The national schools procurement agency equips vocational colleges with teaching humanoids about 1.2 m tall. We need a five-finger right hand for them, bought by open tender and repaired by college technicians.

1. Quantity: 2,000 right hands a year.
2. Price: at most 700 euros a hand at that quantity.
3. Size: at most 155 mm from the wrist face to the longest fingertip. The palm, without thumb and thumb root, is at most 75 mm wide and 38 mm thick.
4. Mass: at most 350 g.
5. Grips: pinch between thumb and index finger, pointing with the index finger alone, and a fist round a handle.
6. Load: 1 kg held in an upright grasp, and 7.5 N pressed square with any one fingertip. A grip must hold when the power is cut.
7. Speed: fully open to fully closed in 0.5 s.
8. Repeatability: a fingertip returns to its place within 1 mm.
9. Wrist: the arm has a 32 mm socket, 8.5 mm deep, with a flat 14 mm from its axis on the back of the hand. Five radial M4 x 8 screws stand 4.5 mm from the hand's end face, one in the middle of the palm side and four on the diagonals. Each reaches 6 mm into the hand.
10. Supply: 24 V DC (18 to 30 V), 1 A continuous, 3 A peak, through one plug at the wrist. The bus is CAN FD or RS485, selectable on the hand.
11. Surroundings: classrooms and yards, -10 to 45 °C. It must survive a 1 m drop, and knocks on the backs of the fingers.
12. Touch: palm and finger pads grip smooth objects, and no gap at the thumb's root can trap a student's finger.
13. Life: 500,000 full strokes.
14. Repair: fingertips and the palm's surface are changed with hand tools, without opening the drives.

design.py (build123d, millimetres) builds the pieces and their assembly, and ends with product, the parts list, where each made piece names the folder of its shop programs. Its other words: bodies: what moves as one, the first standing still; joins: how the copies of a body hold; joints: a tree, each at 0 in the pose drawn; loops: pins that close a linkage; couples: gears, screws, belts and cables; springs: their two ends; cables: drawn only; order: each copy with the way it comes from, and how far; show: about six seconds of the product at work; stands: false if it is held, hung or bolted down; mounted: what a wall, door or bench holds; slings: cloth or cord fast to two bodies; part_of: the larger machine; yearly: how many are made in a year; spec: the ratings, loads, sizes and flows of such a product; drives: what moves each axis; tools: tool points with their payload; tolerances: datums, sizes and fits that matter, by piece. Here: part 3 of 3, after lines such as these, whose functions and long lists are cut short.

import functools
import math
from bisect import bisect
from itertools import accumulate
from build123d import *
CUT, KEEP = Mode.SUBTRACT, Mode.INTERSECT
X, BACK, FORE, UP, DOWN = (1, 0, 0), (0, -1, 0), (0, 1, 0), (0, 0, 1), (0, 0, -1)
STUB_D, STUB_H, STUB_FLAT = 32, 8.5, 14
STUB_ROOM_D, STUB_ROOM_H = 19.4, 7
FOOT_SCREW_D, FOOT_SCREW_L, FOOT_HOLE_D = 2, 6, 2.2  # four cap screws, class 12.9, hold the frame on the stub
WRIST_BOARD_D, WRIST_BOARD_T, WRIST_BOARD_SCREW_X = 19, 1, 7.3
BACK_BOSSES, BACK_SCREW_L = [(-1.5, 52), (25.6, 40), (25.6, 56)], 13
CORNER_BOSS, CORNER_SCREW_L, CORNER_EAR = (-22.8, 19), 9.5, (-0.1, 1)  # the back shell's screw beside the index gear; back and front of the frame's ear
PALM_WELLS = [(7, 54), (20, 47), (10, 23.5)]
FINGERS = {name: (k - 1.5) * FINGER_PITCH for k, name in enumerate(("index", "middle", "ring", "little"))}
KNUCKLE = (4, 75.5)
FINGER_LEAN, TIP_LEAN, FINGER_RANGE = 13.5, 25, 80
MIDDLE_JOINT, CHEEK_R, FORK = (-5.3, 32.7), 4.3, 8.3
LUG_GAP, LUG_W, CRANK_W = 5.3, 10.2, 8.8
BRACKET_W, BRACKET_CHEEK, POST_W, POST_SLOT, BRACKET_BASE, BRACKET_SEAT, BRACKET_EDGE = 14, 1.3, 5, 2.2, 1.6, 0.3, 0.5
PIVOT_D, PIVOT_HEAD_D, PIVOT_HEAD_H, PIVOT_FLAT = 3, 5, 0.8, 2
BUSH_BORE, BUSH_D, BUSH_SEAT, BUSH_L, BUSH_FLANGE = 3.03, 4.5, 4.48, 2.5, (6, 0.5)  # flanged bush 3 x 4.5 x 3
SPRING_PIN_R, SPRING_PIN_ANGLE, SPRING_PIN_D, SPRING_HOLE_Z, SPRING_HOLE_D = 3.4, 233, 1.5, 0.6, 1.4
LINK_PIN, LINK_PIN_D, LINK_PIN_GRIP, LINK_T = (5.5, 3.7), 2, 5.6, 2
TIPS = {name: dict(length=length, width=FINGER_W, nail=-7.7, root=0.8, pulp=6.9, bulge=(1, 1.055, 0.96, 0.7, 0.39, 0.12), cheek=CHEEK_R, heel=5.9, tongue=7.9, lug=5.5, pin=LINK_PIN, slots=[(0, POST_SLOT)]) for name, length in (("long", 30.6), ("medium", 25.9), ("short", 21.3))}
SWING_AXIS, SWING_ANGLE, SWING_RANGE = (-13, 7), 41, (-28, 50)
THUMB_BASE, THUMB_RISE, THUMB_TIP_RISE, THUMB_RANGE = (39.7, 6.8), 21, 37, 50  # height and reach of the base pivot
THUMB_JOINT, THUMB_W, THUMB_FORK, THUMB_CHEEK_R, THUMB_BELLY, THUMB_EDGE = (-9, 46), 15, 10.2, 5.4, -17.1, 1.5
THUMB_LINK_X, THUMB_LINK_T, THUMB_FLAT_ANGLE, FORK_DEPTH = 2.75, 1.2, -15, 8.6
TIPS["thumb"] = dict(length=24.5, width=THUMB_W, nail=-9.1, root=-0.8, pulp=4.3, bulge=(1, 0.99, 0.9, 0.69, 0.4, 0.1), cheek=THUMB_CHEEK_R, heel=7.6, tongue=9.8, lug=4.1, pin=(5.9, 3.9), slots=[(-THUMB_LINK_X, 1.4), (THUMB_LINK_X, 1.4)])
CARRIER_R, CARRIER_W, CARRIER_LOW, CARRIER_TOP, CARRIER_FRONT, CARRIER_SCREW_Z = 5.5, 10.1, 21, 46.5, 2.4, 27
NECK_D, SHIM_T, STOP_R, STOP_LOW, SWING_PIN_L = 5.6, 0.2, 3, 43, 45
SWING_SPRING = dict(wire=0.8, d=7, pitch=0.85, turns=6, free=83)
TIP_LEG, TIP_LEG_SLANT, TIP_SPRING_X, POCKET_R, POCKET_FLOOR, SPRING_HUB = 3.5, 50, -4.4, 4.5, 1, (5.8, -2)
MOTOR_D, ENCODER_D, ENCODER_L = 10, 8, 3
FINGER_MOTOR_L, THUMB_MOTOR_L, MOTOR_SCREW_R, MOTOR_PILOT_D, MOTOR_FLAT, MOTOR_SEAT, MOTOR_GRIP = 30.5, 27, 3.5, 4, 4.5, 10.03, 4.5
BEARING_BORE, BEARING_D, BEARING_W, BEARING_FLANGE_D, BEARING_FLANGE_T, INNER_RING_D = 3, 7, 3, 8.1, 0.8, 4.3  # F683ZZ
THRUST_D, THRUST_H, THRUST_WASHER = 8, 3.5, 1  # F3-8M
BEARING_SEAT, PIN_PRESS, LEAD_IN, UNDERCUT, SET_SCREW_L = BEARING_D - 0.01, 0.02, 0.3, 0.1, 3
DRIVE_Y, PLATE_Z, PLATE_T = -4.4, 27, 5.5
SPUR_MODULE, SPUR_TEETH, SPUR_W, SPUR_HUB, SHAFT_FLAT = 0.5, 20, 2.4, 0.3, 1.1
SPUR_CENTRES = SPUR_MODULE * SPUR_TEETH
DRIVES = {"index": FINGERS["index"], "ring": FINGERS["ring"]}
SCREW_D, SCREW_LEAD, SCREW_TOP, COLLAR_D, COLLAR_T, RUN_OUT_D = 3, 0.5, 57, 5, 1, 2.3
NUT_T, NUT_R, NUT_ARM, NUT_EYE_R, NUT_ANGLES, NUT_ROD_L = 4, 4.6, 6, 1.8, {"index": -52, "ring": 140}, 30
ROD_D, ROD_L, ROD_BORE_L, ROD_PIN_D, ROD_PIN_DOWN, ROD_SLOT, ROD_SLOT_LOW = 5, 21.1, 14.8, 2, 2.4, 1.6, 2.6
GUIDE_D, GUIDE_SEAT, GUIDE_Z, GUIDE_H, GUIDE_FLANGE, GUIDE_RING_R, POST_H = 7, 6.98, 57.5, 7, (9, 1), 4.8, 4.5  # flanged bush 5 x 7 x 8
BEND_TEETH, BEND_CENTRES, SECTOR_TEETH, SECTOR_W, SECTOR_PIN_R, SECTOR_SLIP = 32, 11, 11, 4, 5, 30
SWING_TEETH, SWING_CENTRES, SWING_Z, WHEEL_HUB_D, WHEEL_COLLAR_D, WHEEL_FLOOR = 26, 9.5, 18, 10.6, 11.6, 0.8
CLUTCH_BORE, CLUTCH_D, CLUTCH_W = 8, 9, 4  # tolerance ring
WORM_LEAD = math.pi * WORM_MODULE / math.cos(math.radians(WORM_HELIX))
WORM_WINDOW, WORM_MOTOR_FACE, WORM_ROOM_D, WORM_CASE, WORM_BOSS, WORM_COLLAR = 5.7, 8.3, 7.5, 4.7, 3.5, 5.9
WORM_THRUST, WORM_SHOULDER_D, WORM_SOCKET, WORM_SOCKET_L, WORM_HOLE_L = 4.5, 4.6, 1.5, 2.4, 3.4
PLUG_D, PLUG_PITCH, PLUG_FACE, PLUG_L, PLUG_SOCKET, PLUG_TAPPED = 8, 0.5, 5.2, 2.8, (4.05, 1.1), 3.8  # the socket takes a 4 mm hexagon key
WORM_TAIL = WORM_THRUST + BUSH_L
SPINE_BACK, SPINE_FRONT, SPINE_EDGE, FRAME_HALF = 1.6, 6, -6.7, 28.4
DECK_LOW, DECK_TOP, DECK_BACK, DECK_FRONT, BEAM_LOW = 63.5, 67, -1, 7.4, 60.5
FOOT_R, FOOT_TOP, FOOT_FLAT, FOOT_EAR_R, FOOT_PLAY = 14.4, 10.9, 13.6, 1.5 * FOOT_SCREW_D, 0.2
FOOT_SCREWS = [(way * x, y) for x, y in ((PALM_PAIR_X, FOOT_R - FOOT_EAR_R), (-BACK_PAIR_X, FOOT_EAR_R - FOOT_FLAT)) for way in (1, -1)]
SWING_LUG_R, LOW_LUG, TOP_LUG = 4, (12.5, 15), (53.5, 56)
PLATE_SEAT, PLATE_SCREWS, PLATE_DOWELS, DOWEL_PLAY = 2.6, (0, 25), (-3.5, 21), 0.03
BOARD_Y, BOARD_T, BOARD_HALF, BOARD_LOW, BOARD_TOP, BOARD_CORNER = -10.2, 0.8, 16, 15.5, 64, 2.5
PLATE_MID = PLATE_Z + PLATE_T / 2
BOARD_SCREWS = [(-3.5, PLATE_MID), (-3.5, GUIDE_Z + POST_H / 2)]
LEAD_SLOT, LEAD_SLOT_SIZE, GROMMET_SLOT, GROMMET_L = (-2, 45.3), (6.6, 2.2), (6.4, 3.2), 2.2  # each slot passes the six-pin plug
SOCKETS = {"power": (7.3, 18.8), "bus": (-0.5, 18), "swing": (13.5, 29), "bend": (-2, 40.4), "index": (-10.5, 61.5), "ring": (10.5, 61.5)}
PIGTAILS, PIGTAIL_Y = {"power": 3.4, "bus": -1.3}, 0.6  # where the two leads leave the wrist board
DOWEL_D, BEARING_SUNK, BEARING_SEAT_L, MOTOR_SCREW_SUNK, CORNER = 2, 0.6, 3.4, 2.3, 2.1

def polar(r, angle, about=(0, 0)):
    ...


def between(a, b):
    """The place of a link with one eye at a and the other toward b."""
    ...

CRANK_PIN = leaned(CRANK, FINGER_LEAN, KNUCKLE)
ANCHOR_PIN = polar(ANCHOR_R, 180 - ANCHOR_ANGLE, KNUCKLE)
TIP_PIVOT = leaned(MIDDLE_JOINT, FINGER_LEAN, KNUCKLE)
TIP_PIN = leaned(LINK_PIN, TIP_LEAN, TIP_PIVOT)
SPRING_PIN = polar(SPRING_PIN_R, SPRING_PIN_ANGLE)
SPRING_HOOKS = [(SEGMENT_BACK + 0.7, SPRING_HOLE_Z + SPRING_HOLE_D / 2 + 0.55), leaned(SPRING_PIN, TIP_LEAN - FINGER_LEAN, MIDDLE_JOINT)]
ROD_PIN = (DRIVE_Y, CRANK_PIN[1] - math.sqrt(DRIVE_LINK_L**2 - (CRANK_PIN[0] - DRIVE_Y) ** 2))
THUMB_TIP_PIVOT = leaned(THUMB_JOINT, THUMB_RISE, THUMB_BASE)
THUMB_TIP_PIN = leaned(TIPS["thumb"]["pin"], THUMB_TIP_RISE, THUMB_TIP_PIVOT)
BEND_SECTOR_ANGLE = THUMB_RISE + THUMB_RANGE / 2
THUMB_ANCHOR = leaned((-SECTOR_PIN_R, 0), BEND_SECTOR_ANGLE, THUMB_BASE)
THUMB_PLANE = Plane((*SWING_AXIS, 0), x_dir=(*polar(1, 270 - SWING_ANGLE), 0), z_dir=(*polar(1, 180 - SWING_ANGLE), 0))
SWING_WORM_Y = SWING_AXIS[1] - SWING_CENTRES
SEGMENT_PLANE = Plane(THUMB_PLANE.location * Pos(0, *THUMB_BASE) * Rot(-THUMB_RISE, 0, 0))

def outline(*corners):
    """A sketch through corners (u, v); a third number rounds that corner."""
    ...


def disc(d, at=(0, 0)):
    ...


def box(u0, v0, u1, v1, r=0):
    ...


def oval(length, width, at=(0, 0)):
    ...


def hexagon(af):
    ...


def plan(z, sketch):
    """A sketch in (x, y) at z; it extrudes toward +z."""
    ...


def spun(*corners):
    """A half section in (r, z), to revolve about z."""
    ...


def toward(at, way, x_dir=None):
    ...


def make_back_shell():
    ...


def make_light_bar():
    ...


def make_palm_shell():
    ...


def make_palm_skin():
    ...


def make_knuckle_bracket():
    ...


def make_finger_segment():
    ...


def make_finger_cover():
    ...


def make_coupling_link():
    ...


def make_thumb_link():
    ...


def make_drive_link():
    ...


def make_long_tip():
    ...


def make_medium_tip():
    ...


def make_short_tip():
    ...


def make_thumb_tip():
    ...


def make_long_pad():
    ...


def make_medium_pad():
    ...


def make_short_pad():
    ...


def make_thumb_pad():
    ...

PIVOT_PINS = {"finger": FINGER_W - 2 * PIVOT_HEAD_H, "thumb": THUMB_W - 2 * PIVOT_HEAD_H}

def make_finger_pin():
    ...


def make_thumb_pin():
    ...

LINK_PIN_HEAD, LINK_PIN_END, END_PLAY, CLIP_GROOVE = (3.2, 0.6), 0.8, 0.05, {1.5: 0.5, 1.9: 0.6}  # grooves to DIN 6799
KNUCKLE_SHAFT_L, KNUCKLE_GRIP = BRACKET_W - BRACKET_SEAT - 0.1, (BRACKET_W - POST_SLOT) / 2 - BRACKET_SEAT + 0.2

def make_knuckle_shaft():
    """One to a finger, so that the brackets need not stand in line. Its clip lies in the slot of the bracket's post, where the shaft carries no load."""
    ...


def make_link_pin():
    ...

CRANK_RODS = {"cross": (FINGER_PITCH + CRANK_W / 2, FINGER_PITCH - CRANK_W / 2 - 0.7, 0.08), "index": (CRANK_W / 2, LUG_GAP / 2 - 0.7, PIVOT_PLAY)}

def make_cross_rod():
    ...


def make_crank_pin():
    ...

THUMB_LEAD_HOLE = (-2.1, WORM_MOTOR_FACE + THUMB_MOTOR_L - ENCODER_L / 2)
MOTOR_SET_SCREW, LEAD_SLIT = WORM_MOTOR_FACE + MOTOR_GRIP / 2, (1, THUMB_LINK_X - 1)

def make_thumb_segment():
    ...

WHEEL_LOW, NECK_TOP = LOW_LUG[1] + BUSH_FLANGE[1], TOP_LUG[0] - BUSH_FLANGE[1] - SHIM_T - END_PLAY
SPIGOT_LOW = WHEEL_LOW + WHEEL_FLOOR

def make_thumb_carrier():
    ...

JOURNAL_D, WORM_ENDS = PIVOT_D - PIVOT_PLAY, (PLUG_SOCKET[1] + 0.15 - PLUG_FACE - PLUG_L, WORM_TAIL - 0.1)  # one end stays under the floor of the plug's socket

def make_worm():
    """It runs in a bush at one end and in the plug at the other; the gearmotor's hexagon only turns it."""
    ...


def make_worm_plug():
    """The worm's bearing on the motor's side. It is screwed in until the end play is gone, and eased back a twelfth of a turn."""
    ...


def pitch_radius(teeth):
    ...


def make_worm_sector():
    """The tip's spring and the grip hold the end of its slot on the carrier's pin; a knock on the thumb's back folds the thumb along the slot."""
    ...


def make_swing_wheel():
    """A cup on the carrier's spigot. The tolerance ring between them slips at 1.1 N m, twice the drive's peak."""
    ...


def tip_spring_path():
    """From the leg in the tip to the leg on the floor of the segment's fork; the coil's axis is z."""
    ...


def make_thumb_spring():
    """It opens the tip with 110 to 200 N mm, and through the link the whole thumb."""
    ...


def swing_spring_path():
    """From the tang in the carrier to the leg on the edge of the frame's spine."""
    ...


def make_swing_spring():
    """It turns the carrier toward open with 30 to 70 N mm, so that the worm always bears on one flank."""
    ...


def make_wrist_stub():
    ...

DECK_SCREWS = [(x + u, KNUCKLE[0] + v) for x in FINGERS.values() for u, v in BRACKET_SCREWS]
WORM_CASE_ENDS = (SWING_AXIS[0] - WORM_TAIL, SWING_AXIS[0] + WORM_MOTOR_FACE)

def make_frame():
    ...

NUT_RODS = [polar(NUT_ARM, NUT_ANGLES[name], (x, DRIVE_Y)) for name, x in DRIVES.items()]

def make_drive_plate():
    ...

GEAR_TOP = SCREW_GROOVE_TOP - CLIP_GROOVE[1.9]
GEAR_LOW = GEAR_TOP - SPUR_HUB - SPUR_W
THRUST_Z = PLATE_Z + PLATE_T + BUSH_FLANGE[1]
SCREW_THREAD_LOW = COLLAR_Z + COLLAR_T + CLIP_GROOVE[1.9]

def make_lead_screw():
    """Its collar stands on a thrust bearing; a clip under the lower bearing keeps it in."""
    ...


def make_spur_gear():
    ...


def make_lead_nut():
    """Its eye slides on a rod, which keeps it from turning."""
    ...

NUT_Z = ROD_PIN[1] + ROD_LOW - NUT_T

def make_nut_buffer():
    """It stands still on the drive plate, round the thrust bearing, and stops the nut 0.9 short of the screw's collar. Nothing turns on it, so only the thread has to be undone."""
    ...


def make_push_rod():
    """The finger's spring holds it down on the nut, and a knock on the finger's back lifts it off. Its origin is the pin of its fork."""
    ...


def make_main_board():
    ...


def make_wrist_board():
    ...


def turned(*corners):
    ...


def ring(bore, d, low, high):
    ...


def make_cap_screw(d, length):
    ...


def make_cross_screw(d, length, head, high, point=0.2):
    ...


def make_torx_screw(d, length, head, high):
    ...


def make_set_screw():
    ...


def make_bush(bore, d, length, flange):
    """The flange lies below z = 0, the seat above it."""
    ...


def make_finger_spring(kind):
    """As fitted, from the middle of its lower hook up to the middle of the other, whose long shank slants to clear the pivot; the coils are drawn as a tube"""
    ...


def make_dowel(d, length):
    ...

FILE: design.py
def make_clip(groove):
    outside, thick = {1.5: (4, 0.4), 1.9: (4.5, 0.5)}[groove]
    with BuildPart() as clip:
        extrude(disc(outside), thick)
        extrude(disc(groove), thick, mode=CUT)
        extrude(outline((0, -0.42 * groove), (0.4 * groove, -0.42 * groove), (outside / 2, -0.6 * groove), (outside / 2, 0.6 * groove), (0.4 * groove, 0.42 * groove), (0, 0.42 * groove)), thick, mode=CUT)
    return clip.part


def make_grommet():
    length, width = (1.05 * size for size in GROMMET_SLOT)
    with BuildPart() as grommet:
        extrude(oval(length, width), GROMMET_L)
        extrude(oval(4.2, 0.8), GROMMET_L, mode=CUT)
    return grommet.part


def make_outer_ring():
    """The flange lies below z = 0, the seat above it."""
    flange, top, bore = BEARING_FLANGE_T, BEARING_W - BEARING_FLANGE_T, INNER_RING_D / 2 + 0.05
    return turned((bore, 0.2 - flange), (2.9, 0.2 - flange), (2.9, -flange), (BEARING_FLANGE_D / 2, -flange), (BEARING_FLANGE_D / 2, 0), (BEARING_D / 2, 0), (BEARING_D / 2, top - 0.15), (BEARING_D / 2 - 0.15, top), (2.9, top), (2.9, top - 0.2), (bore, top - 0.2))


def make_inner_ring():
    bore, low, top = BEARING_BORE / 2, -BEARING_FLANGE_T, BEARING_W - BEARING_FLANGE_T
    return turned((bore + 0.15, low), (INNER_RING_D / 2, low), (INNER_RING_D / 2, top), (bore + 0.15, top), (bore, top - 0.15), (bore, low + 0.15))


def make_thrust_washer():
    return ring(SCREW_D + 0.2, THRUST_D, 0, THRUST_WASHER)


def make_thrust_race():
    """The shaft's washer with the caged balls under it, drawn as one ring"""
    r, rim, low, top = SCREW_D / 2, THRUST_D / 2, THRUST_WASHER, THRUST_H - THRUST_WASHER
    return turned((r + 0.5, low), (rim - 0.5, low), (rim - 0.5, top), (rim - 0.1, top), (rim - 0.1, THRUST_H), (r, THRUST_H), (r, top), (r + 0.5, top))


def make_tolerance_ring():
    """A slit steel band, as squeezed; its waves are drawn as a solid belt"""
    r, top, waves = CLUTCH_BORE / 2, CLUTCH_W, CLUTCH_D / 2 + 0.01
    with BuildPart() as band:
        revolve(spun((r - 0.01, 0), (r + 0.2, 0), (waves, 0.7), (waves, top - 0.7), (r + 0.2, top), (r - 0.01, top)), Axis.Z)
        extrude(box(0, -0.3, CLUTCH_D, 0.3), top, mode=CUT)
    return band.part


def make_gearmotor(length, shaft, screws=()):
    """Gearhead, motor and encoder cap stand above the mounting face, z = 0. It has a pilot and two tapped holes, or else a flat; the insides are left out"""
    r, cap, joint = MOTOR_D / 2, length - ENCODER_L, 9.5
    with BuildPart() as case:
        revolve(spun((0, 0), (r - 0.2, 0), (r, 0.2), (r, joint - 0.2), (r - 0.2, joint), (r, joint + 0.2), (r, cap), (ENCODER_D / 2, cap), (ENCODER_D / 2, length), (0, length)), Axis.Z)
        if screws:
            extrude(disc(MOTOR_PILOT_D - 0.02), -1.2)
        else:
            extrude(box(MOTOR_FLAT, -r, r, r), MOTOR_GRIP, mode=CUT)
        extrude(plan(-2, disc(shaft + 0.06)), 6, mode=CUT)
        for x in screws:
            extrude(disc(1.6, (x, 0)), 2.5, mode=CUT)
    return case.part


def make_motor_shaft(d, length, to_flat, flat_l):
    with BuildPart() as shaft:
        revolve(spun((0, 3.95), (d / 2, 3.95), (d / 2, 0.2 - length), (d / 2 - 0.2, -length), (0, -length)), Axis.Z)
        extrude(plan(-length, box(to_flat, -2, 2, 2)), flat_l, mode=CUT)
    return shaft.part


def make_hexagon_shaft(d):
    with BuildPart() as shaft:
        extrude(disc(d), 3.95)
        extrude(hexagon(WORM_SOCKET - 0.02), 0.3 - WORM_SOCKET_L - WORM_ENDS[0] - WORM_MOTOR_FACE)
    return shaft.part


# ---------------------------------------------------------------- places


def pin_at(x, point, way, angle=0):
    """A pin across a link: its head bears at x and faces that way; its own x lies at angle in (y, z)."""
    return toward((x, *point), (way, 0, 0), (0, *polar(1, angle)))


def meshed(wheel, teeth, centre, way):
    """The place of a worm that points that way, turned so that a tooth of the wheel lies in its groove."""
    inward = (wheel.position - Vector(centre)).normalized()
    spots = [(wheel * Pos(*polar(pitch_radius(teeth), k * 360 / teeth), 0)).position - Vector(centre) for k in range(teeth)]
    offset = min(spots, key=lambda p: p.length).dot(Vector(way))
    return toward(centre, way, inward) * Rot(0, 0, -360 * offset / WORM_LEAD)


AT_KNUCKLE = {n: Pos(x, *KNUCKLE) for n, x in FINGERS.items()}
AT_SEGMENT = {n: p * Rot(-FINGER_LEAN, 0, 0) for n, p in AT_KNUCKLE.items()}
AT_TIP = {n: Pos(x, *TIP_PIVOT) * Rot(-TIP_LEAN, 0, 0) for n, x in FINGERS.items()}
AT_CARRIER, AT_THUMB = THUMB_PLANE.location, SEGMENT_PLANE.location
AT_THUMB_TIP = AT_CARRIER * Pos(0, *THUMB_TIP_PIVOT) * Rot(-THUMB_TIP_RISE, 0, 0)
AT_WHEEL, AT_SECTOR = Pos(*SWING_AXIS, SWING_Z) * Rot(0, 0, 270), AT_CARRIER * pin_at(0, THUMB_BASE, 1, 180 - BEND_SECTOR_ANGLE)
AT_CASES = [toward((SWING_AXIS[0], SWING_WORM_Y, SWING_Z), X, FORE), AT_THUMB * Pos(0, -BEND_CENTRES, 0)]  # z toward the motor, x toward its set screw
AT_WORMS = [meshed(wheel, teeth, case.position, -Plane(case).z_dir) for wheel, teeth, case in zip((AT_WHEEL, AT_SECTOR), (SWING_TEETH, BEND_TEETH), AT_CASES)]
AT_TIP_SPRING, AT_SWING_SPRING = AT_THUMB * pin_at(TIP_SPRING_X, THUMB_JOINT, 1), Pos(*SWING_AXIS, CARRIER_TOP + SWING_SPRING["wire"] / 2 + 0.05)
AT_FINGER_MOTORS = [Pos(x + SPUR_CENTRES, DRIVE_Y, PLATE_Z + PLATE_T) for x in DRIVES.values()]
HALF_TOOTH = Rot(0, 0, 180 / SPUR_TEETH)
AT_BEARINGS = [Pos(x, DRIVE_Y, PLATE_Z + BEARING_SUNK) for x in DRIVES.values()]
AT_BRONZE_BUSHES = [*(toward((x, DRIVE_Y, PLATE_Z + PLATE_T), DOWN) for x in DRIVES.values()), toward((*SWING_AXIS, LOW_LUG[1]), DOWN), toward((*SWING_AXIS, TOP_LUG[0]), UP), *(p * toward((0, 0, -WORM_THRUST), DOWN) for p in AT_CASES)]
WRIST_BOARD_FACE = STUB_ROOM_H - WRIST_BOARD_T
LINK_PIN_X = {"finger": LINK_PIN_GRIP / 2, "thumb": -TIPS["thumb"]["lug"] / 2 - 0.08}

if __name__ == "__main__":
    bracket, segment, cover, coupling, finger_pin = make_knuckle_bracket(), make_finger_segment(), make_finger_cover(), make_coupling_link(), make_finger_pin()
    medium_tip, medium_pad, thumb_pin, link_pin, knuckle_shaft, buffer = make_medium_tip(), make_medium_pad(), make_thumb_pin(), make_link_pin(), make_knuckle_shaft(), make_nut_buffer()
    lead_screw, gear, nut, push_rod, drive_link, worm, plug = make_lead_screw(), make_spur_gear(), make_lead_nut(), make_push_rod(), make_drive_link(), make_worm(), make_worm_plug()
    finger_motor, finger_shaft = make_gearmotor(FINGER_MOTOR_L, SCREW_D, (-MOTOR_SCREW_R, MOTOR_SCREW_R)), make_motor_shaft(SCREW_D, PLATE_Z + PLATE_T - GEAR_LOW, SHAFT_FLAT, SPUR_W + SPUR_HUB + 0.1)
    thumb_motor, thumb_shaft = make_gearmotor(THUMB_MOTOR_L, 2), make_hexagon_shaft(2)
    outer_ring, inner_ring, thrust_washer, thrust_race, spring = make_outer_ring(), make_inner_ring(), make_thrust_washer(), make_thrust_race(), make_finger_spring("grouped")
    bush, guide = make_bush(BUSH_BORE, BUSH_D, BUSH_L, BUSH_FLANGE), make_bush(ROD_D + 0.05, GUIDE_D, GUIDE_H, GUIDE_FLANGE)
    motor_screw, plate_screw, shell_screw, foot_screw, set_screw = make_cap_screw(1.6, 5), make_cap_screw(2, 8), make_cap_screw(2, 5), make_cap_screw(FOOT_SCREW_D, FOOT_SCREW_L), make_set_screw()
    pivot_screw, bracket_screw, board_screw, tapping_screw = make_torx_screw(2, 3, 4.4, 0.7), make_cross_screw(1.6, 5, 2.6, 0.8), make_cross_screw(1.6, 3, 3.2, 1.3), make_cross_screw(2.2, BACK_SCREW_L, 4.2, 1.8, 1.7)
    anchor_pin, fork_pin, plate_dowel, spring_pin, nut_rod = make_dowel(DOWEL_D, 5), make_dowel(DOWEL_D, 4), make_dowel(DOWEL_D, 6), make_dowel(SPRING_PIN_D, 6), make_dowel(DOWEL_D, NUT_ROD_L)
    small_clip, clip, grommet = make_clip(1.5), make_clip(1.9), make_grommet()
    half_pin, half_thumb_pin = PIVOT_PINS["finger"] / 2, PIVOT_PINS["thumb"] / 2
    at_shafts = [p * pin_at(BRACKET_SEAT - BRACKET_W / 2, (0, 0), -1, 270) for p in AT_KNUCKLE.values()]
    at_link_pins = [*(p * pin_at(LINK_PIN_X["finger"], LINK_PIN, 1, 180) for p in AT_TIP.values()), AT_THUMB_TIP * pin_at(LINK_PIN_X["thumb"], TIPS["thumb"]["pin"], -1, 250)]
    at_rods = {"cross": pin_at(FINGERS["ring"], CRANK_PIN, 1), "index": pin_at(FINGERS["index"], CRANK_PIN, 1)}
    assembly = Compound(children=[
        make_frame(),  # Frame-1
        make_wrist_stub(),  # Wrist stub-1
        make_back_shell(),  # Back shell-1
        make_palm_shell(),  # Palm shell-1
        make_palm_skin(),  # Palm skin-1
        make_light_bar(),  # Light bar-1
        make_drive_plate(),  # Drive plate-1
        Pos(0, BOARD_Y, 0) * Rot(90, 0, 0) * make_main_board(),  # Main board-1
        Pos(0, 0, STUB_ROOM_H) * Rot(180, 0, 0) * make_wrist_board(),  # Wrist board-1
        *[p * bracket for p in AT_KNUCKLE.values()],  # Knuckle bracket
        *[p * segment for p in AT_SEGMENT.values()],  # Finger segment
        *[p * cover for p in AT_SEGMENT.values()],  # Finger cover
        *[p * pin_at(way * LUG_W / 2, (0, 0), -way) * bush for p in AT_SEGMENT.values() for way in (-1, 1)],  # Knuckle bush
        *[Pos(x, 0, 0) * between(ANCHOR_PIN, TIP_PIN) * coupling for x in FINGERS.values()],  # Coupling link
        *[p * pin_at(-half_pin, MIDDLE_JOINT, -1) * finger_pin for p in AT_SEGMENT.values()],  # Finger pin
        *[AT_TIP[n] * medium_tip for n in ("index", "ring")],  # Medium fingertip
        *[AT_TIP[n] * medium_pad for n in ("index", "ring")],  # Medium pad
        AT_TIP["middle"] * make_long_tip(),  # Long fingertip-1
        AT_TIP["middle"] * make_long_pad(),  # Long pad-1
        AT_TIP["little"] * make_short_tip(),  # Short fingertip-1
        AT_TIP["little"] * make_short_pad(),  # Short pad-1
        *[p * knuckle_shaft for p in at_shafts],  # Knuckle shaft
        at_rods["cross"] * make_cross_rod(),  # Cross rod-1
        at_rods["index"] * make_crank_pin(),  # Crank pin-1
        *[p * link_pin for p in at_link_pins],  # Link pin
        *[Pos(x, DRIVE_Y, 0) * lead_screw for x in DRIVES.values()],  # Lead screw
        *[Pos(x + shift, DRIVE_Y, GEAR_LOW) * turn * gear for x in DRIVES.values() for shift, turn in ((0, Rot()), (SPUR_CENTRES, HALF_TOOTH))],  # Spur gear
        *[Pos(x, *ROD_PIN) * push_rod for x in DRIVES.values()],  # Push rod
        *[Pos(x, DRIVE_Y, NUT_Z) * Rot(0, 0, NUT_ANGLES[n]) * nut for n, x in DRIVES.items()],  # Lead nut
        *[Pos(x, DRIVE_Y, PLATE_Z + PLATE_T) * buffer for x in DRIVES.values()],  # Nut buffer
        *[Pos(*at, PLATE_Z) * nut_rod for at in NUT_RODS],  # Nut rod
        *[toward((x, DRIVE_Y, GUIDE_Z + GUIDE_H), DOWN) * guide for x in DRIVES.values()],  # Rod bush
        AT_SEGMENT["index"] * between(*SPRING_HOOKS) * make_finger_spring("index"),  # Index spring-1
        *[AT_SEGMENT[n] * between(*SPRING_HOOKS) * spring for n in ("middle", "ring", "little")],  # Finger spring
        *[p * pin_at(-3, SPRING_PIN, 1) * spring_pin for p in AT_TIP.values()],  # Spring pin
        *[Pos(x, 0, 0) * between(ROD_PIN, CRANK_PIN) * drive_link for x in DRIVES.values()],  # Drive link
        AT_CARRIER * make_thumb_carrier(),  # Thumb carrier-1
        AT_THUMB * make_thumb_segment(),  # Thumb segment-1
        AT_CARRIER * Pos(THUMB_LINK_X, 0, 0) * between(THUMB_ANCHOR, THUMB_TIP_PIN) * make_thumb_link(),  # Thumb link-1
        AT_THUMB_TIP * make_thumb_tip(),  # Thumb tip-1
        AT_THUMB_TIP * make_thumb_pad(),  # Thumb pad-1
        *[AT_THUMB * pin_at(half_thumb_pin, at, 1, THUMB_FLAT_ANGLE) * thumb_pin for at in ((0, 0), THUMB_JOINT)],  # Thumb pin
        *[p * worm for p in AT_WORMS],  # Worm
        *[p * Pos(0, 0, PLUG_FACE) * plug for p in AT_CASES],  # Worm plug
        AT_SECTOR * make_worm_sector(),  # Worm sector-1
        AT_WHEEL * make_swing_wheel(),  # Swing wheel-1
        Pos(*SWING_AXIS, SPIGOT_LOW + 0.3) * make_tolerance_ring(),  # Tolerance ring-1
        AT_SWING_SPRING * make_swing_spring(),  # Swing spring-1
        AT_TIP_SPRING * make_thumb_spring(),  # Thumb spring-1
        *[p * finger_motor for p in AT_FINGER_MOTORS],  # Finger gearmotor
        *[p * HALF_TOOTH * finger_shaft for p in AT_FINGER_MOTORS],  # Finger gearmotor shaft
        *[p * Pos(0, 0, WORM_MOTOR_FACE) * thumb_motor for p in AT_CASES],  # Thumb gearmotor
        *[p * toward((0, 0, -WORM_MOTOR_FACE), DOWN, X) * thumb_shaft for p in AT_WORMS],  # Thumb gearmotor shaft
        *[p * outer_ring for p in AT_BEARINGS],  # Bearing outer ring
        *[p * inner_ring for p in AT_BEARINGS],  # Bearing inner ring
        *[Pos(x, DRIVE_Y, THRUST_Z) * thrust_washer for x in DRIVES.values()],  # Thrust washer
        *[Pos(x, DRIVE_Y, THRUST_Z) * thrust_race for x in DRIVES.values()],  # Thrust race
        *[p * bush for p in AT_BRONZE_BUSHES],  # Bronze bush
        Pos(*SWING_AXIS, NECK_TOP) * ring(PIVOT_D + 0.1, 6, 0, SHIM_T),  # Shim-1
        *[p * toward((MOTOR_FLAT + SET_SCREW_L, 0, MOTOR_SET_SCREW), X) * set_screw for p in AT_CASES],  # Set screw
        AT_CARRIER * toward((-PIVOT_D / 2 - SET_SCREW_L, CARRIER_SCREW_Z, 0), (-1, 0, 0)) * set_screw,  # Set screw-3
        *[Pos(*at, DECK_TOP + BRACKET_BASE) * bracket_screw for at in DECK_SCREWS],  # Bracket screw
        *[toward((x + SPUR_CENTRES + way * MOTOR_SCREW_R, DRIVE_Y, PLATE_Z + MOTOR_SCREW_SUNK), DOWN) * motor_screw for x in DRIVES.values() for way in (-1, 1)],  # Motor screw
        *[toward((x, SPINE_FRONT, PLATE_MID), (0, 1, 0)) * plate_screw for x in PLATE_SCREWS],  # Plate screw
        *[toward((x, SPINE_FRONT + 1.3, z), (0, 1, 0)) * shell_screw for x, z in PALM_WELLS],  # Palm screw
        *[toward((x, SPINE_FRONT, z), (0, 1, 0)) * tapping_screw for x, z in BACK_BOSSES],  # Back screw
        toward((CORNER_BOSS[0], CORNER_EAR[1], CORNER_BOSS[1]), FORE) * make_cross_screw(2.2, CORNER_SCREW_L, 4.2, 1.8, 1.7),  # Corner screw-1

        *[Pos(*at, FOOT_TOP) * foot_screw for at in FOOT_SCREWS],  # Foot screw
        *[toward((x, BOARD_Y - BOARD_T, z), (0, -1, 0)) * board_screw for x, z in BOARD_SCREWS],  # Board screw
        *[toward((way * WRIST_BOARD_SCREW_X, 0, WRIST_BOARD_FACE), DOWN) * board_screw for way in (-1, 1)],  # Board screw
        *[p * pin_at(half_pin, MIDDLE_JOINT, 1) * pivot_screw for p in AT_SEGMENT.values()],  # Pivot screw
        *[AT_THUMB * pin_at(-half_thumb_pin, at, -1) * pivot_screw for at in ((0, 0), THUMB_JOINT)],  # Pivot screw
        *[pin_at(x - 2.5, ANCHOR_PIN, 1) * anchor_pin for x in FINGERS.values()],  # Anchor pin
        *[pin_at(x - 2, ROD_PIN, 1) * fork_pin for x in DRIVES.values()],  # Fork pin
        *[toward((x, PLATE_SEAT - 3, PLATE_MID), FORE) * plate_dowel for x in PLATE_DOWELS],  # Dowel
        AT_CARRIER * pin_at(-7, THUMB_ANCHOR, 1) * make_dowel(DOWEL_D, 14),  # Sector pin-1
        Pos(*SWING_AXIS, TOP_LUG[1] - SWING_PIN_L) * make_dowel(PIVOT_D, SWING_PIN_L),  # Swing pin-1
        *[p * Pos(0, 0, -LINK_PIN_GRIP - 0.45) * small_clip for p in at_link_pins],  # Link clip
        *[p * Pos(0, 0, way * (CRANK_RODS[kind][1] + 0.3) - 0.25) * clip for kind, p in at_rods.items() for way in (-1, 1)],  # Rod clip
        *[p * Pos(0, 0, -KNUCKLE_GRIP - 0.55) * Rot(0, 0, 90) * clip for p in at_shafts],  # Knuckle clip
        *[Pos(x, DRIVE_Y, GEAR_TOP + END_PLAY) * Rot(0, 0, 90) * clip for x in DRIVES.values()],  # Screw clip
        *[toward((LEAD_SLOT[0], y, LEAD_SLOT[1]), way, X) * grommet for y, way in ((SPINE_FRONT, BACK), (SPINE_BACK, FORE))],  # Lead grommet
        AT_THUMB * toward((THUMB_LEAD_HOLE[0], THUMB_JOINT[0] + THUMB_CHEEK_R, THUMB_LEAD_HOLE[1]), BACK, X) * grommet,  # Lead grommet-3
    ])


# ---------------------------------------------------------------- product


def copies(name, *numbers):
    return [f"{name}-{k}" for k in numbers]


def point(place, *at):
    return [round(v, 3) for v in (place * Pos(*at)).position]


def way_of(place, *vector):
    return [round(v, 4) for v in (place * Pos(*vector)).position - place.position]


def put(names, way, travel=40, path=None):
    return {"put": names if isinstance(names, list) else [names], **({"path": path} if path else {"from": list(way), "travel": travel})}


def made(material, finish):
    return {"material": material, "finish": finish}


def tapped(male, d, pitch, start, end):
    return {"male": male, "d": d, "pitch": pitch, "from": list(start), "to": list(end)}


WHITE, WHITE_PAINT, GREY = "#e9e8e4 plastic", "#e9e8e4 paint", "#b4b3b0 plastic"
FLEX, DORSAL = [-1, 0, 0], way_of(AT_CARRIER, 1, 0, 0)
PALMWARD = [-v for v in DORSAL]
TIP_COPIES = {"index": ("Medium fingertip-1", "Medium pad-1"), "middle": ("Long fingertip-1", "Long pad-1"), "ring": ("Medium fingertip-2", "Medium pad-2"), "little": ("Short fingertip-1", "Short pad-1")}
SPRING_COPIES = dict(zip(FINGERS, ("Index spring-1", *copies("Finger spring", 1, 2, 3))))
FINGER_MOTOR = "coreless DC motor 10 mm, 18 V 34500 rpm, 24 ohm, 4.95 mNm/A, 0.64 A peak, with gearhead 9:1 and magnetic encoder"
THUMB_MOTOR = "coreless DC motor 10 mm, 18 V 36000 rpm, 41 ohm, 4.8 mNm/A, 0.37 A peak, with gearhead 48:1, hexagon shaft and magnetic encoder"
BALL_BEARING, THRUST_BEARING = "flanged ball bearing F683ZZ 3 x 7 x 3", "thrust ball bearing F3-8M 3 x 8 x 3.5"

MADE = {
    "Frame": made("aluminium 7075-T6", "aluminium"), "Drive plate": made("aluminium 7075-T6", "aluminium"), "Wrist stub": made("stainless steel 303", "chrome"),
    "Back shell": made("PC-ABS", WHITE), "Palm shell": made("PC-ABS", WHITE), "Palm skin": made("silicone", GREY), "Light bar": made("PC", "#e2e6e6 plastic"),
    "Main board": made("FR4", "green"), "Wrist board": made("FR4", "green"),
    "Knuckle bracket": made("stainless steel 316", WHITE_PAINT), "Finger segment": made("aluminium A380", WHITE_PAINT), "Finger cover": made("PC-ABS", WHITE),
    **{name: made("PA6-GF30", WHITE) for name in ("Long fingertip", "Medium fingertip", "Short fingertip", "Thumb tip")},
    **{name: made("silicone", GREY) for name in ("Long pad", "Medium pad", "Short pad", "Thumb pad")},
    **{name: made("stainless steel 304", "stainless steel") for name in ("Coupling link", "Drive link", "Thumb link", "Finger pin", "Thumb pin", "Knuckle shaft", "Lead screw")},
    **{name: made("stainless steel 420", "stainless steel") for name in ("Cross rod", "Crank pin", "Link pin")},
    "Spur gear": made("sintered steel", "blackened steel"), "Push rod": made("brass C360", "brass"), "Worm": made("case-hardening steel 16MnCr5", "steel"), "Nut buffer": made("TPU", "black rubber"),
    **{name: made("phosphor bronze", "bronze") for name in ("Lead nut", "Worm plug", "Worm sector", "Swing wheel")},
    **{name: {**made("spring steel", "steel"), "flexible": True} for name in ("Swing spring", "Thumb spring")},
    "Thumb carrier": made("aluminium 7075-T6", "aluminium"), "Thumb segment": made("aluminium 7075-T6", WHITE_PAINT),
}
pieces = {name: {"folder": name.lower().replace(" ", "_"), **piece} for name, piece in MADE.items()}
pieces["Lead screw"]["threads"] = [tapped(True, SCREW_D, SCREW_LEAD, (0, 0, SCREW_TOP), (0, 0, SCREW_THREAD_LOW))]
pieces["Lead nut"]["threads"] = [tapped(False, SCREW_D, SCREW_LEAD, (0, 0, 0), (0, 0, NUT_T))]
pieces["Worm plug"]["threads"] = [tapped(True, PLUG_D, PLUG_PITCH, (0, 0, 0), (0, 0, PLUG_L))]
pieces["Frame"]["threads"] = [tapped(False, PLUG_D, PLUG_PITCH, *(point(AT_CASES[0], 0, 0, z) for z in (WORM_MOTOR_FACE, PLUG_TAPPED)))]
pieces["Thumb segment"]["threads"] = [tapped(False, PLUG_D, PLUG_PITCH, *((0, -BEND_CENTRES, z) for z in (WORM_MOTOR_FACE, PLUG_TAPPED)))]
pieces |= {
    "Finger gearmotor": {"bought": FINGER_MOTOR, "finish": "stainless steel", "material": "steel", "grams": 13, "threads": [tapped(False, 1.6, 0.35, (x, 0, 0), (x, 0, 2.5)) for x in (-MOTOR_SCREW_R, MOTOR_SCREW_R)]},
    "Finger gearmotor shaft": {"bought": FINGER_MOTOR, "finish": "steel", "material": "steel", "grams": 1},
    "Thumb gearmotor": {"bought": THUMB_MOTOR, "finish": "stainless steel", "material": "steel", "grams": 12},
    "Thumb gearmotor shaft": {"bought": THUMB_MOTOR, "finish": "steel", "material": "steel", "grams": 0.15},
    "Bearing outer ring": {"bought": BALL_BEARING, "finish": "steel", "material": "bearing steel", "grams": 0.4},
    "Bearing inner ring": {"bought": BALL_BEARING, "finish": "steel", "material": "bearing steel", "grams": 0.15},
    "Thrust washer": {"bought": THRUST_BEARING, "finish": "steel", "material": "bearing steel", "grams": 0.3},
    "Thrust race": {"bought": THRUST_BEARING, "finish": "steel", "material": "bearing steel", "grams": 0.55},
    "Knuckle bush": {"bought": "flanged polymer plain bearing bush 3 x 4.5 x 3", "finish": "dark grey plastic", "material": "acetal", "grams": 0.04},
    "Rod bush": {"bought": "flanged polymer plain bearing bush 5 x 7 x 8", "finish": "dark grey plastic", "material": "acetal", "grams": 0.25},
    "Bronze bush": {"bought": "flanged sintered bronze plain bearing bush 3 x 4.5 x 3", "finish": "bronze", "material": "sintered bronze", "grams": 0.22},
    "Tolerance ring": {"bought": "tolerance ring for a slip clutch, 8 x 9 x 4, 1.1 N m", "finish": "stainless steel", "material": "stainless spring steel 301", "grams": 0.15},
    "Finger spring": {"bought": "extension spring 0.5 x 3.6, 24 coils, free length 22.6, 0.9 N/mm, initial tension 2.3 N", "finish": "steel", "material": "spring steel", "grams": 0.39, "flexible": True},
    "Index spring": {"bought": "extension spring 0.8 x 4.4, 20 coils, free length 27.5, 4.5 N/mm, initial tension 10.5 N", "finish": "steel", "material": "spring steel", "grams": 0.98, "flexible": True},
    "Lead grommet": {"bought": "slit silicone grommet for flat cable, 6.7 x 3.4 x 2.2", "finish": "black rubber", "material": "silicone", "grams": 0.04},
    "Shim": {"bought": "shim washer 3 x 6 x 0.2", "finish": "steel", "material": "steel", "grams": 0.03},
    "Pivot screw": {"bought": "wafer head Torx screw M2x3 with thread lock", "finish": "stainless steel", "material": "stainless steel", "grams": 0.14, "threads": [tapped(True, 2, 0.4, (0, 0, 0), (0, 0, -3))]},
    "Bracket screw": {"bought": "small head cross recess screw M1.6x5 with thread lock", "finish": "blackened steel", "material": "steel", "grams": 0.09, "threads": [tapped(True, 1.6, 0.35, (0, 0, 0), (0, 0, -5))]},
    **{name: {"bought": size} for name, size in {
        "Set screw": f"ISO4026 M2x{SET_SCREW_L}", "Motor screw": "ISO4762 M1.6x5", "Plate screw": "ISO4762 M2x8", "Palm screw": "ISO4762 M2x5", "Back screw": f"TAPPING 2.2x{BACK_SCREW_L}", "Corner screw": f"TAPPING 2.2x{CORNER_SCREW_L}", "Foot screw": f"ISO4762 M{FOOT_SCREW_D}x{FOOT_SCREW_L}", "Board screw": "ISO7045 M1.6x3",
        "Anchor pin": "ISO2338 2x5", "Fork pin": "ISO2338 2x4", "Spring pin": "ISO2338 1.5x6", "Dowel": "ISO2338 2x6", "Sector pin": "ISO2338 2x14", "Nut rod": f"ISO2338 2x{NUT_ROD_L}", "Swing pin": f"ISO2338 3x{SWING_PIN_L}"}.items()},
    **{name: {"bought": f"DIN6799 {groove}", "finish": "stainless steel"} for name, groove in (("Link clip", 1.5), ("Rod clip", 1.9), ("Knuckle clip", 1.9), ("Screw clip", 1.9))},
}

# Machine screws are locked by a dry nylon patch, set screws and worm plugs by thread lock. Lead screws, gears, worms and metal pivots are greased.
# A spring opens each finger and each thumb axis, the way that a grip loads them, so that all play lies to one side.
# Open, they hold the index finger with 52 N mm, the three others together with 62 and the thumb's bend with 77.
# Each drive homes at low current: the nuts on their buffers, the swing on the frame's rib, the bend on the sector's pin.
# A nut that arrives at full speed and current squeezes its buffer by 0.7 at most, and is undone with 15 of the drive's 22 N mm.
bodies, joins, joints, loops, couples, drives, springs = {"palm": ["Frame-1"]}, [], [], [], [], [], []
hinge = lambda name, on, moves, at, axis, **more: joints.append({"name": name, "type": "hinge", "on": on, "moves": moves, "at": list(at), "axis": list(axis), **more})
pinned = lambda a, b, at, axis: loops.append({"between": [a, b], "at": list(at), "axis": list(axis)})
bearing = lambda k: [f"Bearing outer ring-{k}", f"Bearing inner ring-{k}"]

for k, (name, x) in enumerate(FINGERS.items(), 1):
    bodies[f"{name} finger"] = [f"Finger segment-{k}", f"Finger cover-{k}", f"Finger pin-{k}", f"Pivot screw-{k}", SPRING_COPIES[name], *copies("Knuckle bush", 2 * k - 1, 2 * k)]
    bodies[f"{name} fingertip"] = [*TIP_COPIES[name], f"Link pin-{k}", f"Link clip-{k}", f"Spring pin-{k}"]
    bodies[f"{name} link"] = [f"Coupling link-{k}"]
    joins += [[f"Finger cover-{k}", f"Finger segment-{k}", "glue"], [*TIP_COPIES[name][::-1], "overmould"], [f"Anchor pin-{k}", f"Knuckle bracket-{k}", "press"], *([b, f"Finger segment-{k}", "press"] for b in copies("Knuckle bush", 2 * k - 1, 2 * k))]
    joins.append([f"Spring pin-{k}", TIP_COPIES[name][0], "press"])
    springs.append({"copy": SPRING_COPIES[name], **{end: [f"{name} {body}", point(AT_SEGMENT[name], 0, *at)] for end, body, at in zip(("from", "to"), ("finger", "fingertip"), SPRING_HOOKS)}})  # open to closed: the index finger's 23 to 42 N, the others 9 to 13 N
    hinge(f"{name} knuckle", "palm", f"{name} finger", (x, *KNUCKLE), FLEX, **({"range": [0, FINGER_RANGE]} if name in DRIVES else {}))
    hinge(f"{name} middle joint", f"{name} finger", f"{name} fingertip", (x, *TIP_PIVOT), FLEX)
    hinge(f"{name} link", "palm", f"{name} link", (x, *ANCHOR_PIN), FLEX)
    pinned(f"{name} link", f"{name} fingertip", (x, *TIP_PIN), FLEX)
    if name not in DRIVES:
        pinned(f"{name} finger", "ring finger", (x, *CRANK_PIN), FLEX)
bodies["index finger"] += ["Crank pin-1", *copies("Rod clip", 3, 4)]
bodies["ring finger"] += ["Cross rod-1", *copies("Rod clip", 1, 2)]

for k, (name, x) in enumerate(DRIVES.items(), 1):
    wheel, pinion = copies("Spur gear", 2 * k - 1, 2 * k)
    bodies[f"{name} drive link"] = [f"Drive link-{k}"]
    bodies[f"{name} push rod"] = [f"Push rod-{k}", f"Fork pin-{k}", f"Lead nut-{k}"]
    bodies[f"{name} screw"] = [f"Lead screw-{k}", wheel, f"Screw clip-{k}", f"Bearing inner ring-{k}", f"Thrust race-{k}"]
    bodies[f"{name} motor shaft"] = [f"Finger gearmotor shaft-{k}", pinion]
    joins += [[f"Fork pin-{k}", f"Push rod-{k}", "press"], [wheel, f"Lead screw-{k}", "glue"], [pinion, f"Finger gearmotor shaft-{k}", "glue"], [f"Push rod-{k}", f"Lead nut-{k}", "rests"],
              [f"Rod bush-{k}", "Frame-1", "press"], [f"Nut buffer-{k}", f"Thrust washer-{k}", "press"], *([f"{piece}-{k}", "Drive plate-1", "press"] for piece in ("Bearing outer ring", "Bronze bush", "Nut rod"))]
    joints.append({"name": f"{name} push rod", "type": "slide", "on": "palm", "moves": f"{name} push rod", "at": [x, *ROD_PIN], "axis": list(UP)})
    hinge(f"{name} drive link", f"{name} finger", f"{name} drive link", (x, *CRANK_PIN), FLEX)
    hinge(f"{name} screw", "palm", f"{name} screw", (x, DRIVE_Y, PLATE_Z), UP)
    hinge(f"{name} motor", "palm", f"{name} motor shaft", (x + SPUR_CENTRES, DRIVE_Y, PLATE_Z), UP)
    pinned(f"{name} drive link", f"{name} push rod", (x, *ROD_PIN), FLEX)
    couples += [{"follows": f"{name} screw", "drive": f"{name} push rod", "ratio": -360 / SCREW_LEAD, "between": [f"Lead screw-{k}", f"Lead nut-{k}"]}, {"follows": f"{name} motor", "drive": f"{name} screw", "ratio": -1, "between": [pinion, wheel]}]
    # The motor drives the knuckle through gears, screw, push rod and link, 87 N at most; the ring knuckle's figures are shared by three fingers
    drives.append({"joint": f"{name} knuckle", "by": [f"Finger gearmotor-{k}", f"Finger gearmotor shaft-{k}"], "rated": 0.25, "peak": 0.75, "speed": 160})

bodies |= {
    "thumb carrier": ["Thumb carrier-1", "Worm sector-1", "Swing wheel-1", "Tolerance ring-1", "Sector pin-1", "Swing pin-1", "Set screw-3", "Shim-1", "Swing spring-1"],
    "thumb": ["Thumb segment-1", "Thumb gearmotor-2", "Set screw-2", "Worm plug-2", "Bronze bush-6", "Lead grommet-3", "Thumb spring-1", *copies("Thumb pin", 1, 2), *copies("Pivot screw", 5, 6)],
    "thumb tip": ["Thumb tip-1", "Thumb pad-1", "Link pin-5", "Link clip-5"], "thumb link": ["Thumb link-1"],
    **{name: [f"Worm-{k}", f"Thumb gearmotor shaft-{k}"] for k, name in enumerate(("swing worm", "bend worm"), 1)},
}
joins += [["Thumb pad-1", "Thumb tip-1", "overmould"], ["Light bar-1", "Back shell-1", "glue"], ["Palm skin-1", "Palm shell-1", "snap"], ["Palm skin-1", "Back shell-1", "snap"], *([dowel, "Drive plate-1", "press"] for dowel in copies("Dowel", 1, 2)),
          *([piece, "Frame-1", "press"] for piece in (*copies("Lead grommet", 1, 2), *copies("Bronze bush", 3, 4, 5))), *([piece, "Thumb segment-1", "press"] for piece in ("Lead grommet-3", "Bronze bush-6")),
          ["Sector pin-1", "Thumb carrier-1", "press"], ["Worm plug-1", "Frame-1", "glue"], ["Worm plug-2", "Thumb segment-1", "glue"], ["Tolerance ring-1", "Thumb carrier-1", "press"], ["Swing wheel-1", "Tolerance ring-1", "press"]]
for copy, place, path, ends in (("Swing spring-1", AT_SWING_SPRING, swing_spring_path(), ("thumb carrier", "palm")), ("Thumb spring-1", AT_TIP_SPRING, tip_spring_path(), ("thumb tip", "thumb"))):
    springs.append({"copy": copy, "from": [ends[0], point(place, *(path[0] @ 0))], "to": [ends[1], point(place, *(path[-1] @ 1))]})
hinge("thumb swing", "palm", "thumb carrier", (*SWING_AXIS, SWING_Z), DOWN, range=list(SWING_RANGE))
hinge("thumb bend", "thumb carrier", "thumb", point(AT_THUMB, 0, 0, 0), PALMWARD, range=[0, THUMB_RANGE])
hinge("thumb tip joint", "thumb", "thumb tip", point(AT_THUMB_TIP, 0, 0, 0), PALMWARD)
hinge("thumb link", "thumb carrier", "thumb link", point(AT_CARRIER, THUMB_LINK_X, *THUMB_ANCHOR), PALMWARD)
pinned("thumb link", "thumb tip", point(AT_CARRIER, THUMB_LINK_X, *THUMB_TIP_PIN), PALMWARD)
for k, (name, on, wheel, teeth, rated, peak, speed) in enumerate((("swing", "palm", "Swing wheel-1", SWING_TEETH, 0.23, 0.58, 156), ("bend", "thumb", "Worm sector-1", BEND_TEETH, 0.28, 0.71, 100)), 1):
    hinge(f"{name} worm", on, f"{name} worm", point(AT_WORMS[k - 1], 0, 0, 0), way_of(AT_WORMS[k - 1], *UP))
    couples.append({"follows": f"{name} worm", "drive": f"thumb {name}", "ratio": -teeth, "between": [f"Worm-{k}", wheel]})
    drives.append({"joint": f"thumb {name}", "by": [f"Thumb gearmotor-{k}", f"Thumb gearmotor shaft-{k}"], "rated": rated, "peak": peak, "speed": speed})


def worm_drive(k, travel):
    way = way_of(AT_CASES[k - 1], *UP)
    return [*(put(names, way, travel) for names in (f"Bronze bush-{4 + k}", f"Worm-{k}", f"Worm plug-{k}", [f"Thumb gearmotor-{k}", f"Thumb gearmotor shaft-{k}"])), put(f"Set screw-{k}", way_of(AT_CASES[k - 1], *X), 8)]


def finger(k, name):
    """From the little finger to the index, each with its bracket, so that every shaft has room to go in."""
    tip_copy, pad_copy = TIP_COPIES[name]
    lean = AT_SEGMENT[name]
    return [{"group": f"bracket {k}", "steps": [put(f"Knuckle bracket-{k}", UP), put(f"Coupling link-{k}", UP, 10), put(f"Anchor pin-{k}", X, 12)]},
            put(f"@bracket {k}", UP, 15), put(copies("Bracket screw", *range(4 * k - 3, 4 * k + 1)), UP, 20),
            {"group": f"{name} tip", "steps": [put(tip_copy, UP), put(pad_copy, way_of(AT_TIP[name], 0, 1, 0.35), 20), put(SPRING_COPIES[name], way_of(lean, *FORE), 20), put(f"Spring pin-{k}", X, 12)]},  # a pad is not put on, but cured on its tip
            {"group": f"{name} finger", "steps": [put(f"Finger segment-{k}", UP), put(f"Knuckle bush-{2 * k - 1}", FLEX, 8), put(f"Knuckle bush-{2 * k}", X, 8), put(f"@{name} tip", way_of(lean, *UP), 20), put(f"Finger pin-{k}", FLEX, 16), put(f"Pivot screw-{k}", X, 8)]},
            put(f"@{name} finger", None, path=[way_of(lean, 0, 0.3, 4), way_of(lean, 0, 1.7, 3.6), way_of(lean, 0, 0, 45)]), put(f"Knuckle shaft-{k}", FLEX, 16), put(f"Knuckle clip-{k}", FORE, 12)]


order = [
    put("Frame-1", UP), put("Bronze bush-3", None, path=[[0, 0, 3], [0, 12, 0]]), put("Bronze bush-4", None, path=[[0, 0, -3], [0, 12, 0]]), put(copies("Rod bush", 1, 2), UP, 15), *worm_drive(1, 55),
    {"group": "thumb", "steps": [put("Thumb segment-1", UP), *worm_drive(2, 65), put("Lead grommet-3", way_of(AT_THUMB, *FORE), 6)]},
    {"group": "carrier", "steps": [put("Thumb carrier-1", UP), put("Tolerance ring-1", DOWN, 8), put("Swing wheel-1", DOWN, 8), put("Swing spring-1", UP, 12), put("Shim-1", UP, 5),  # the shim is picked to take up the end play
                                   put("Worm sector-1", way_of(AT_CARRIER, *UP), 20), put("Thumb link-1", way_of(AT_CARRIER, *UP), 20),
                                   put("@thumb", None, path=[way_of(AT_THUMB, 0, -1.1, 0.1), way_of(AT_THUMB, 0, -1.2, 1.2), way_of(AT_THUMB, 0, 0, 65)]), put("Thumb pin-1", DORSAL, 18), put("Pivot screw-5", PALMWARD, 8), put("Sector pin-1", PALMWARD, 18)]},
    put("@carrier", FORE, 25), put("Swing pin-1", DOWN, 50), put("Set screw-3", PALMWARD, 10),
    put("Wrist stub-1", DOWN, 15), put(copies("Foot screw", 1, 2, 3, 4), UP, 8),
    {"group": "drives", "steps": [put("Drive plate-1", UP), put(copies("Dowel", 1, 2), FORE, 8), *(put(bearing(k), DOWN, 8) for k in (1, 2)), put(copies("Bronze bush", 1, 2), UP, 8), put(copies("Nut rod", 1, 2), UP, 8),
                                  *(put([f"Finger gearmotor-{k}", f"Finger gearmotor shaft-{k}"], UP, 15) for k in (1, 2)), put(copies("Motor screw", 1, 2, 3, 4), DOWN, 10), *(put([f"Thrust washer-{k}", f"Thrust race-{k}"], UP, 32) for k in (1, 2)),
                                  put(copies("Nut buffer", 1, 2), UP, 32), put(copies("Lead screw", 1, 2), UP, 40), put(copies("Screw clip", 1, 2), BACK, 8), put(copies("Spur gear", 1, 3), DOWN, 8), put(copies("Spur gear", 2, 4), DOWN, 8), put(copies("Lead nut", 1, 2), UP, 28)]},
    put("@drives", BACK, 25), put(copies("Plate screw", 1, 2), FORE, 15),
    *(step for k in (1, 2) for step in ({"group": f"push rod {k}", "steps": [put(f"Push rod-{k}", UP), put(f"Drive link-{k}", UP, 10), put(f"Fork pin-{k}", X, 8)]}, put(f"@push rod {k}", UP, 35))),
    *(step for k, name in reversed(list(enumerate(FINGERS, 1))) for step in finger(k, name)),
    put("Crank pin-1", FLEX, 15), put("Cross rod-1", X, 45), put(copies("Rod clip", 1, 2, 3, 4), BACK, 10),
    *(step for k in range(1, 5) for step in (put(f"Link pin-{k}", None, path=[[7.2, 0, 0], [0, 10, 0]]), put(f"Link clip-{k}", way_of(AT_TIP["index"], *FORE), 10))),
    put(copies("Finger cover", 1, 2, 3, 4), way_of(AT_SEGMENT["index"], *BACK), 10),
    put("Lead grommet-1", FORE, 6), put("Lead grommet-2", BACK, 6), put("Wrist board-1", DOWN, 12), put(copies("Board screw", 3, 4), DOWN, 12), put("Main board-1", BACK, 10), put(copies("Board screw", 1, 2), BACK, 10),
    {"group": "back", "steps": [put("Back shell-1", UP), put("Light bar-1", FORE, 20)]}, put("@back", BACK, 25), put([*copies("Back screw", 1, 2, 3), "Corner screw-1"], FORE, 20),
    put("Palm shell-1", FORE, 60), put(copies("Palm screw", 1, 2, 3), FORE, 20), put("Palm skin-1", way_of(AT_THUMB, *UP), 70),
    {"group": "thumb tip", "steps": [put("Thumb tip-1", UP), put("Thumb pad-1", way_of(AT_THUMB_TIP, 0, 1, 0.35), 20), put("Thumb spring-1", PALMWARD, 10)]}, put("@thumb tip", way_of(AT_THUMB, *UP), 20),  # this pad too is cured on its tip
    put("Thumb pin-2", DORSAL, 18), put("Pivot screw-6", PALMWARD, 8), put("Link pin-5", PALMWARD, 14), put("Link clip-5", way_of(AT_THUMB_TIP, 0, 0.34, 0.94), 3),
]


def lead(d, finish, *stations):
    return {"d": d, "finish": finish, "through": [[body, [round(v, 2) for v in at], list(way)] for body, at, way in stations]}


def finger_lead(name):
    """From the encoder cap, over the board's top edge and down into its socket."""
    x, (plug_x, plug_z), top = DRIVES[name] + SPUR_CENTRES, SOCKETS[name], PLATE_Z + PLATE_T + FINGER_MOTOR_L
    start = x + max(-2.5, min(2.5, plug_x - x))
    return lead(RIBBON, "grey plastic", ("palm", (start, DRIVE_Y - 2, top), UP), ("palm", ((start + plug_x) / 2, (DRIVE_Y - 2 + PLUG_Y) / 2, top + 3.4), ((plug_x - start) / 5, -1, 0)), ("palm", (plug_x, PLUG_Y, plug_z + 1.6), DOWN))


def wrist_lead(name, d, finish, x):
    """From the wrist board, through the foot at x, under the swing motor and up into its socket."""
    start, (plug_x, plug_z) = PIGTAILS[name], SOCKETS[name]
    return lead(d, finish, ("palm", (start, PIGTAIL_Y, STUB_ROOM_H), UP), ("palm", (x - 0.4, -1.2, STUB_H + 0.8), ((x - start) / 4, -1, 0.4)), ("palm", (x, -5, FOOT_TOP + 0.7), (0, -1, 0.25)), ("palm", (plug_x, PLUG_Y, plug_z - 1.8), UP))


TIP_FORCE = 7.5  # N
RIBBON, PLUG_Y, SWING_CAP = 0.6, BOARD_Y - BOARD_T - 0.9, WORM_CASE_ENDS[1] + THUMB_MOTOR_L - ENCODER_L / 2
# Rails: 24 V (18 to 30 V, 1 A rated, 3 A peak) from the host, through the wrist board's latched plug, its 3 A fuse and the power lead; 3.3 V, 0.6 A, from the main board's step-down converter.
# Each of the four motors has a 50 V DRV8251A bridge on 24 V and one six-core ribbon: two cores for the motor; 3.3 V, ground, A and B for its encoder, which a timer counts.
# The controller reads each bridge's current and holds its mean by 100 kHz PWM: 0.64 A at most in a finger motor and 0.37 A in a thumb motor, which 18 V still drives.
# The bridges' own trip only guards them: it lies at 1.16 A and 0.7 A, over the ripple's peaks of 0.83 A and 0.48 A at 30 V. Two DACs set it, and it is zero in reset.
# It closes a grip at peak current for half a second at most and then switches off. Rated torque is a third of the peak in a finger and two fifths in the thumb, 1 W in a finger's winding and 0.9 W in the thumb's.
# The bus lead carries CAN FD and RS485 to the wrist board, whose switch puts one pair on the plug. No brakes: screws and worms lock themselves. No stop line: the host's stop cuts the 24 V.
# The ribbons are 3.6 wide, are fanned out and crimped in their plugs, and are drawn round, at their thickness; the thumb's has a slack loop in the bellows between its grommets
cables = [
    wrist_lead("power", 1.3, "red plastic", 4.3), wrist_lead("bus", 1.1, "blue plastic", 2.8), finger_lead("index"), finger_lead("ring"),
    lead(RIBBON, "grey plastic", ("palm", (SWING_CAP, SWING_WORM_Y - 3.2, SWING_Z + 2.4), (0, -0.8, 0.6)), ("palm", (SWING_CAP - 0.8, -10.7, 24), (-0.35, -0.5, 0.8)), ("palm", (SOCKETS["swing"][0] + 1.6, PLUG_Y, SOCKETS["swing"][1]), FLEX)),
    lead(RIBBON, "grey plastic", *(("thumb", point(AT_THUMB, THUMB_LEAD_HOLE[0], y, THUMB_LEAD_HOLE[1] - back), way_of(AT_THUMB, *way)) for y, back, way in ((-7.6, 0, FORE), (-3.9, 0, FORE), (-1.9, 2.2, DOWN))),
         ("thumb", point(AT_THUMB, -2.5, -1, 15), way_of(AT_THUMB, -0.1, 0.4, -1)), ("thumb carrier", point(AT_CARRIER, -5.6, LEAD_SLOT[1], 6), way_of(AT_CARRIER, -0.5, 0, -1)),
         ("palm", (-5, 11, LEAD_SLOT[1]), (1, -0.5, 0)), ("palm", (LEAD_SLOT[0], SPINE_FRONT, LEAD_SLOT[1]), BACK), ("palm", (LEAD_SLOT[0], BOARD_Y + 0.4, LEAD_SLOT[1]), BACK), ("palm", (SOCKETS["bend"][0], PLUG_Y, SOCKETS["bend"][1] + 1.6), DOWN)),
]

product = {
    "name": "Five-finger dexterous robot hand", "yearly": 2000, "pieces": pieces, "bodies": bodies, "joins": joins, "joints": joints, "loops": loops, "couples": couples, "drives": drives, "springs": springs, "cables": cables,
    "slings": [["Palm skin-1", "palm", "thumb"]],  # a moulded bellows, buttoned and hemmed to the shells and hooked in the thumb's groove; it folds, and stretches a fifth at the far end of both axes
    "tools": [{"on": "Long pad-1", "at": point(AT_TIP["middle"], 0, TIPS["long"]["pulp"], 14), "payload_kg": 1}],  # the payload is shared by fingers, thumb and palm in a grasp; here it hangs on one pad
    "order": order,
    "show": [{"move": {"thumb swing": 38}, "seconds": 0.6}, {"move": {"index knuckle": 42.6, "thumb bend": 30}, "seconds": 0.9}, {"light": True, "seconds": 0.5},  # pinch
             {"move": {"index knuckle": 0, "thumb bend": 0}, "seconds": 0.7}, {"move": {"ring knuckle": 80, "thumb swing": -25}, "seconds": 0.9},  # point
             {"move": {"index knuckle": 80}, "seconds": 0.7}, {"move": {"thumb bend": 45}, "seconds": 0.6},  # fist
             {"move": {"index knuckle": 0, "ring knuckle": 0, "thumb swing": 0, "thumb bend": 0}, "seconds": 1.1}],
    "stands": False, "mounted": ["Wrist stub-1"], "part_of": "humanoid robot",
    "spec": {"size": [None, None, 140], "grams": 350, "volts": 24, "watts": 24, "celsius": [-10, 45], "drop_mm": 1000, "mates": [["Wrist stub-1", "M4"]],
             "loads": [{"on": "Medium fingertip-1", "newtons": TIP_FORCE, "way": way_of(AT_TIP["index"], *BACK), "at": point(AT_TIP["index"], 0, 0, 18)},
                       {"on": "Thumb tip-1", "newtons": TIP_FORCE, "way": way_of(AT_THUMB_TIP, *BACK), "at": point(AT_THUMB_TIP, 0, -2, 17)}]},
    "tolerances": {
        "Drive plate": {"general": "ISO 2768-fH", "features": [{"at": [x + shift, DRIVE_Y, PLATE_MID + 1], "size": "H7"} for x in DRIVES.values() for shift in (0, SPUR_CENTRES)]
                        + [{"at": [x, PLATE_SEAT - 1, PLATE_MID], "size": "H7", "position": 0.02} for x in PLATE_DOWELS]},
        "Frame": {"general": "ISO 2768-fH", "features": [{"at": [*SWING_AXIS, sum(lug) / 2], "size": "H7", "position": 0.03} for lug in (LOW_LUG, TOP_LUG)]
                  + [{"at": [x, PLATE_SEAT + 1, PLATE_MID], "size": "H7", "position": 0.02} for x in PLATE_DOWELS]
                  + [{"at": [WORM_CASE_ENDS[0] + 1, SWING_WORM_Y, SWING_Z], "size": "H7", "position": 0.05}]},
        "Knuckle bracket": {"general": "ISO 2768-fH", "features": [{"at": [(POST_SLOT + POST_W) / 4, 0, 0], "size": "H7", "position": 0.05}]},
        "Thumb segment": {"general": "ISO 2768-fH", "features": [{"at": [0, -BEND_CENTRES, 1 - WORM_TAIL], "size": "H7", "position": 0.05}]}},
}
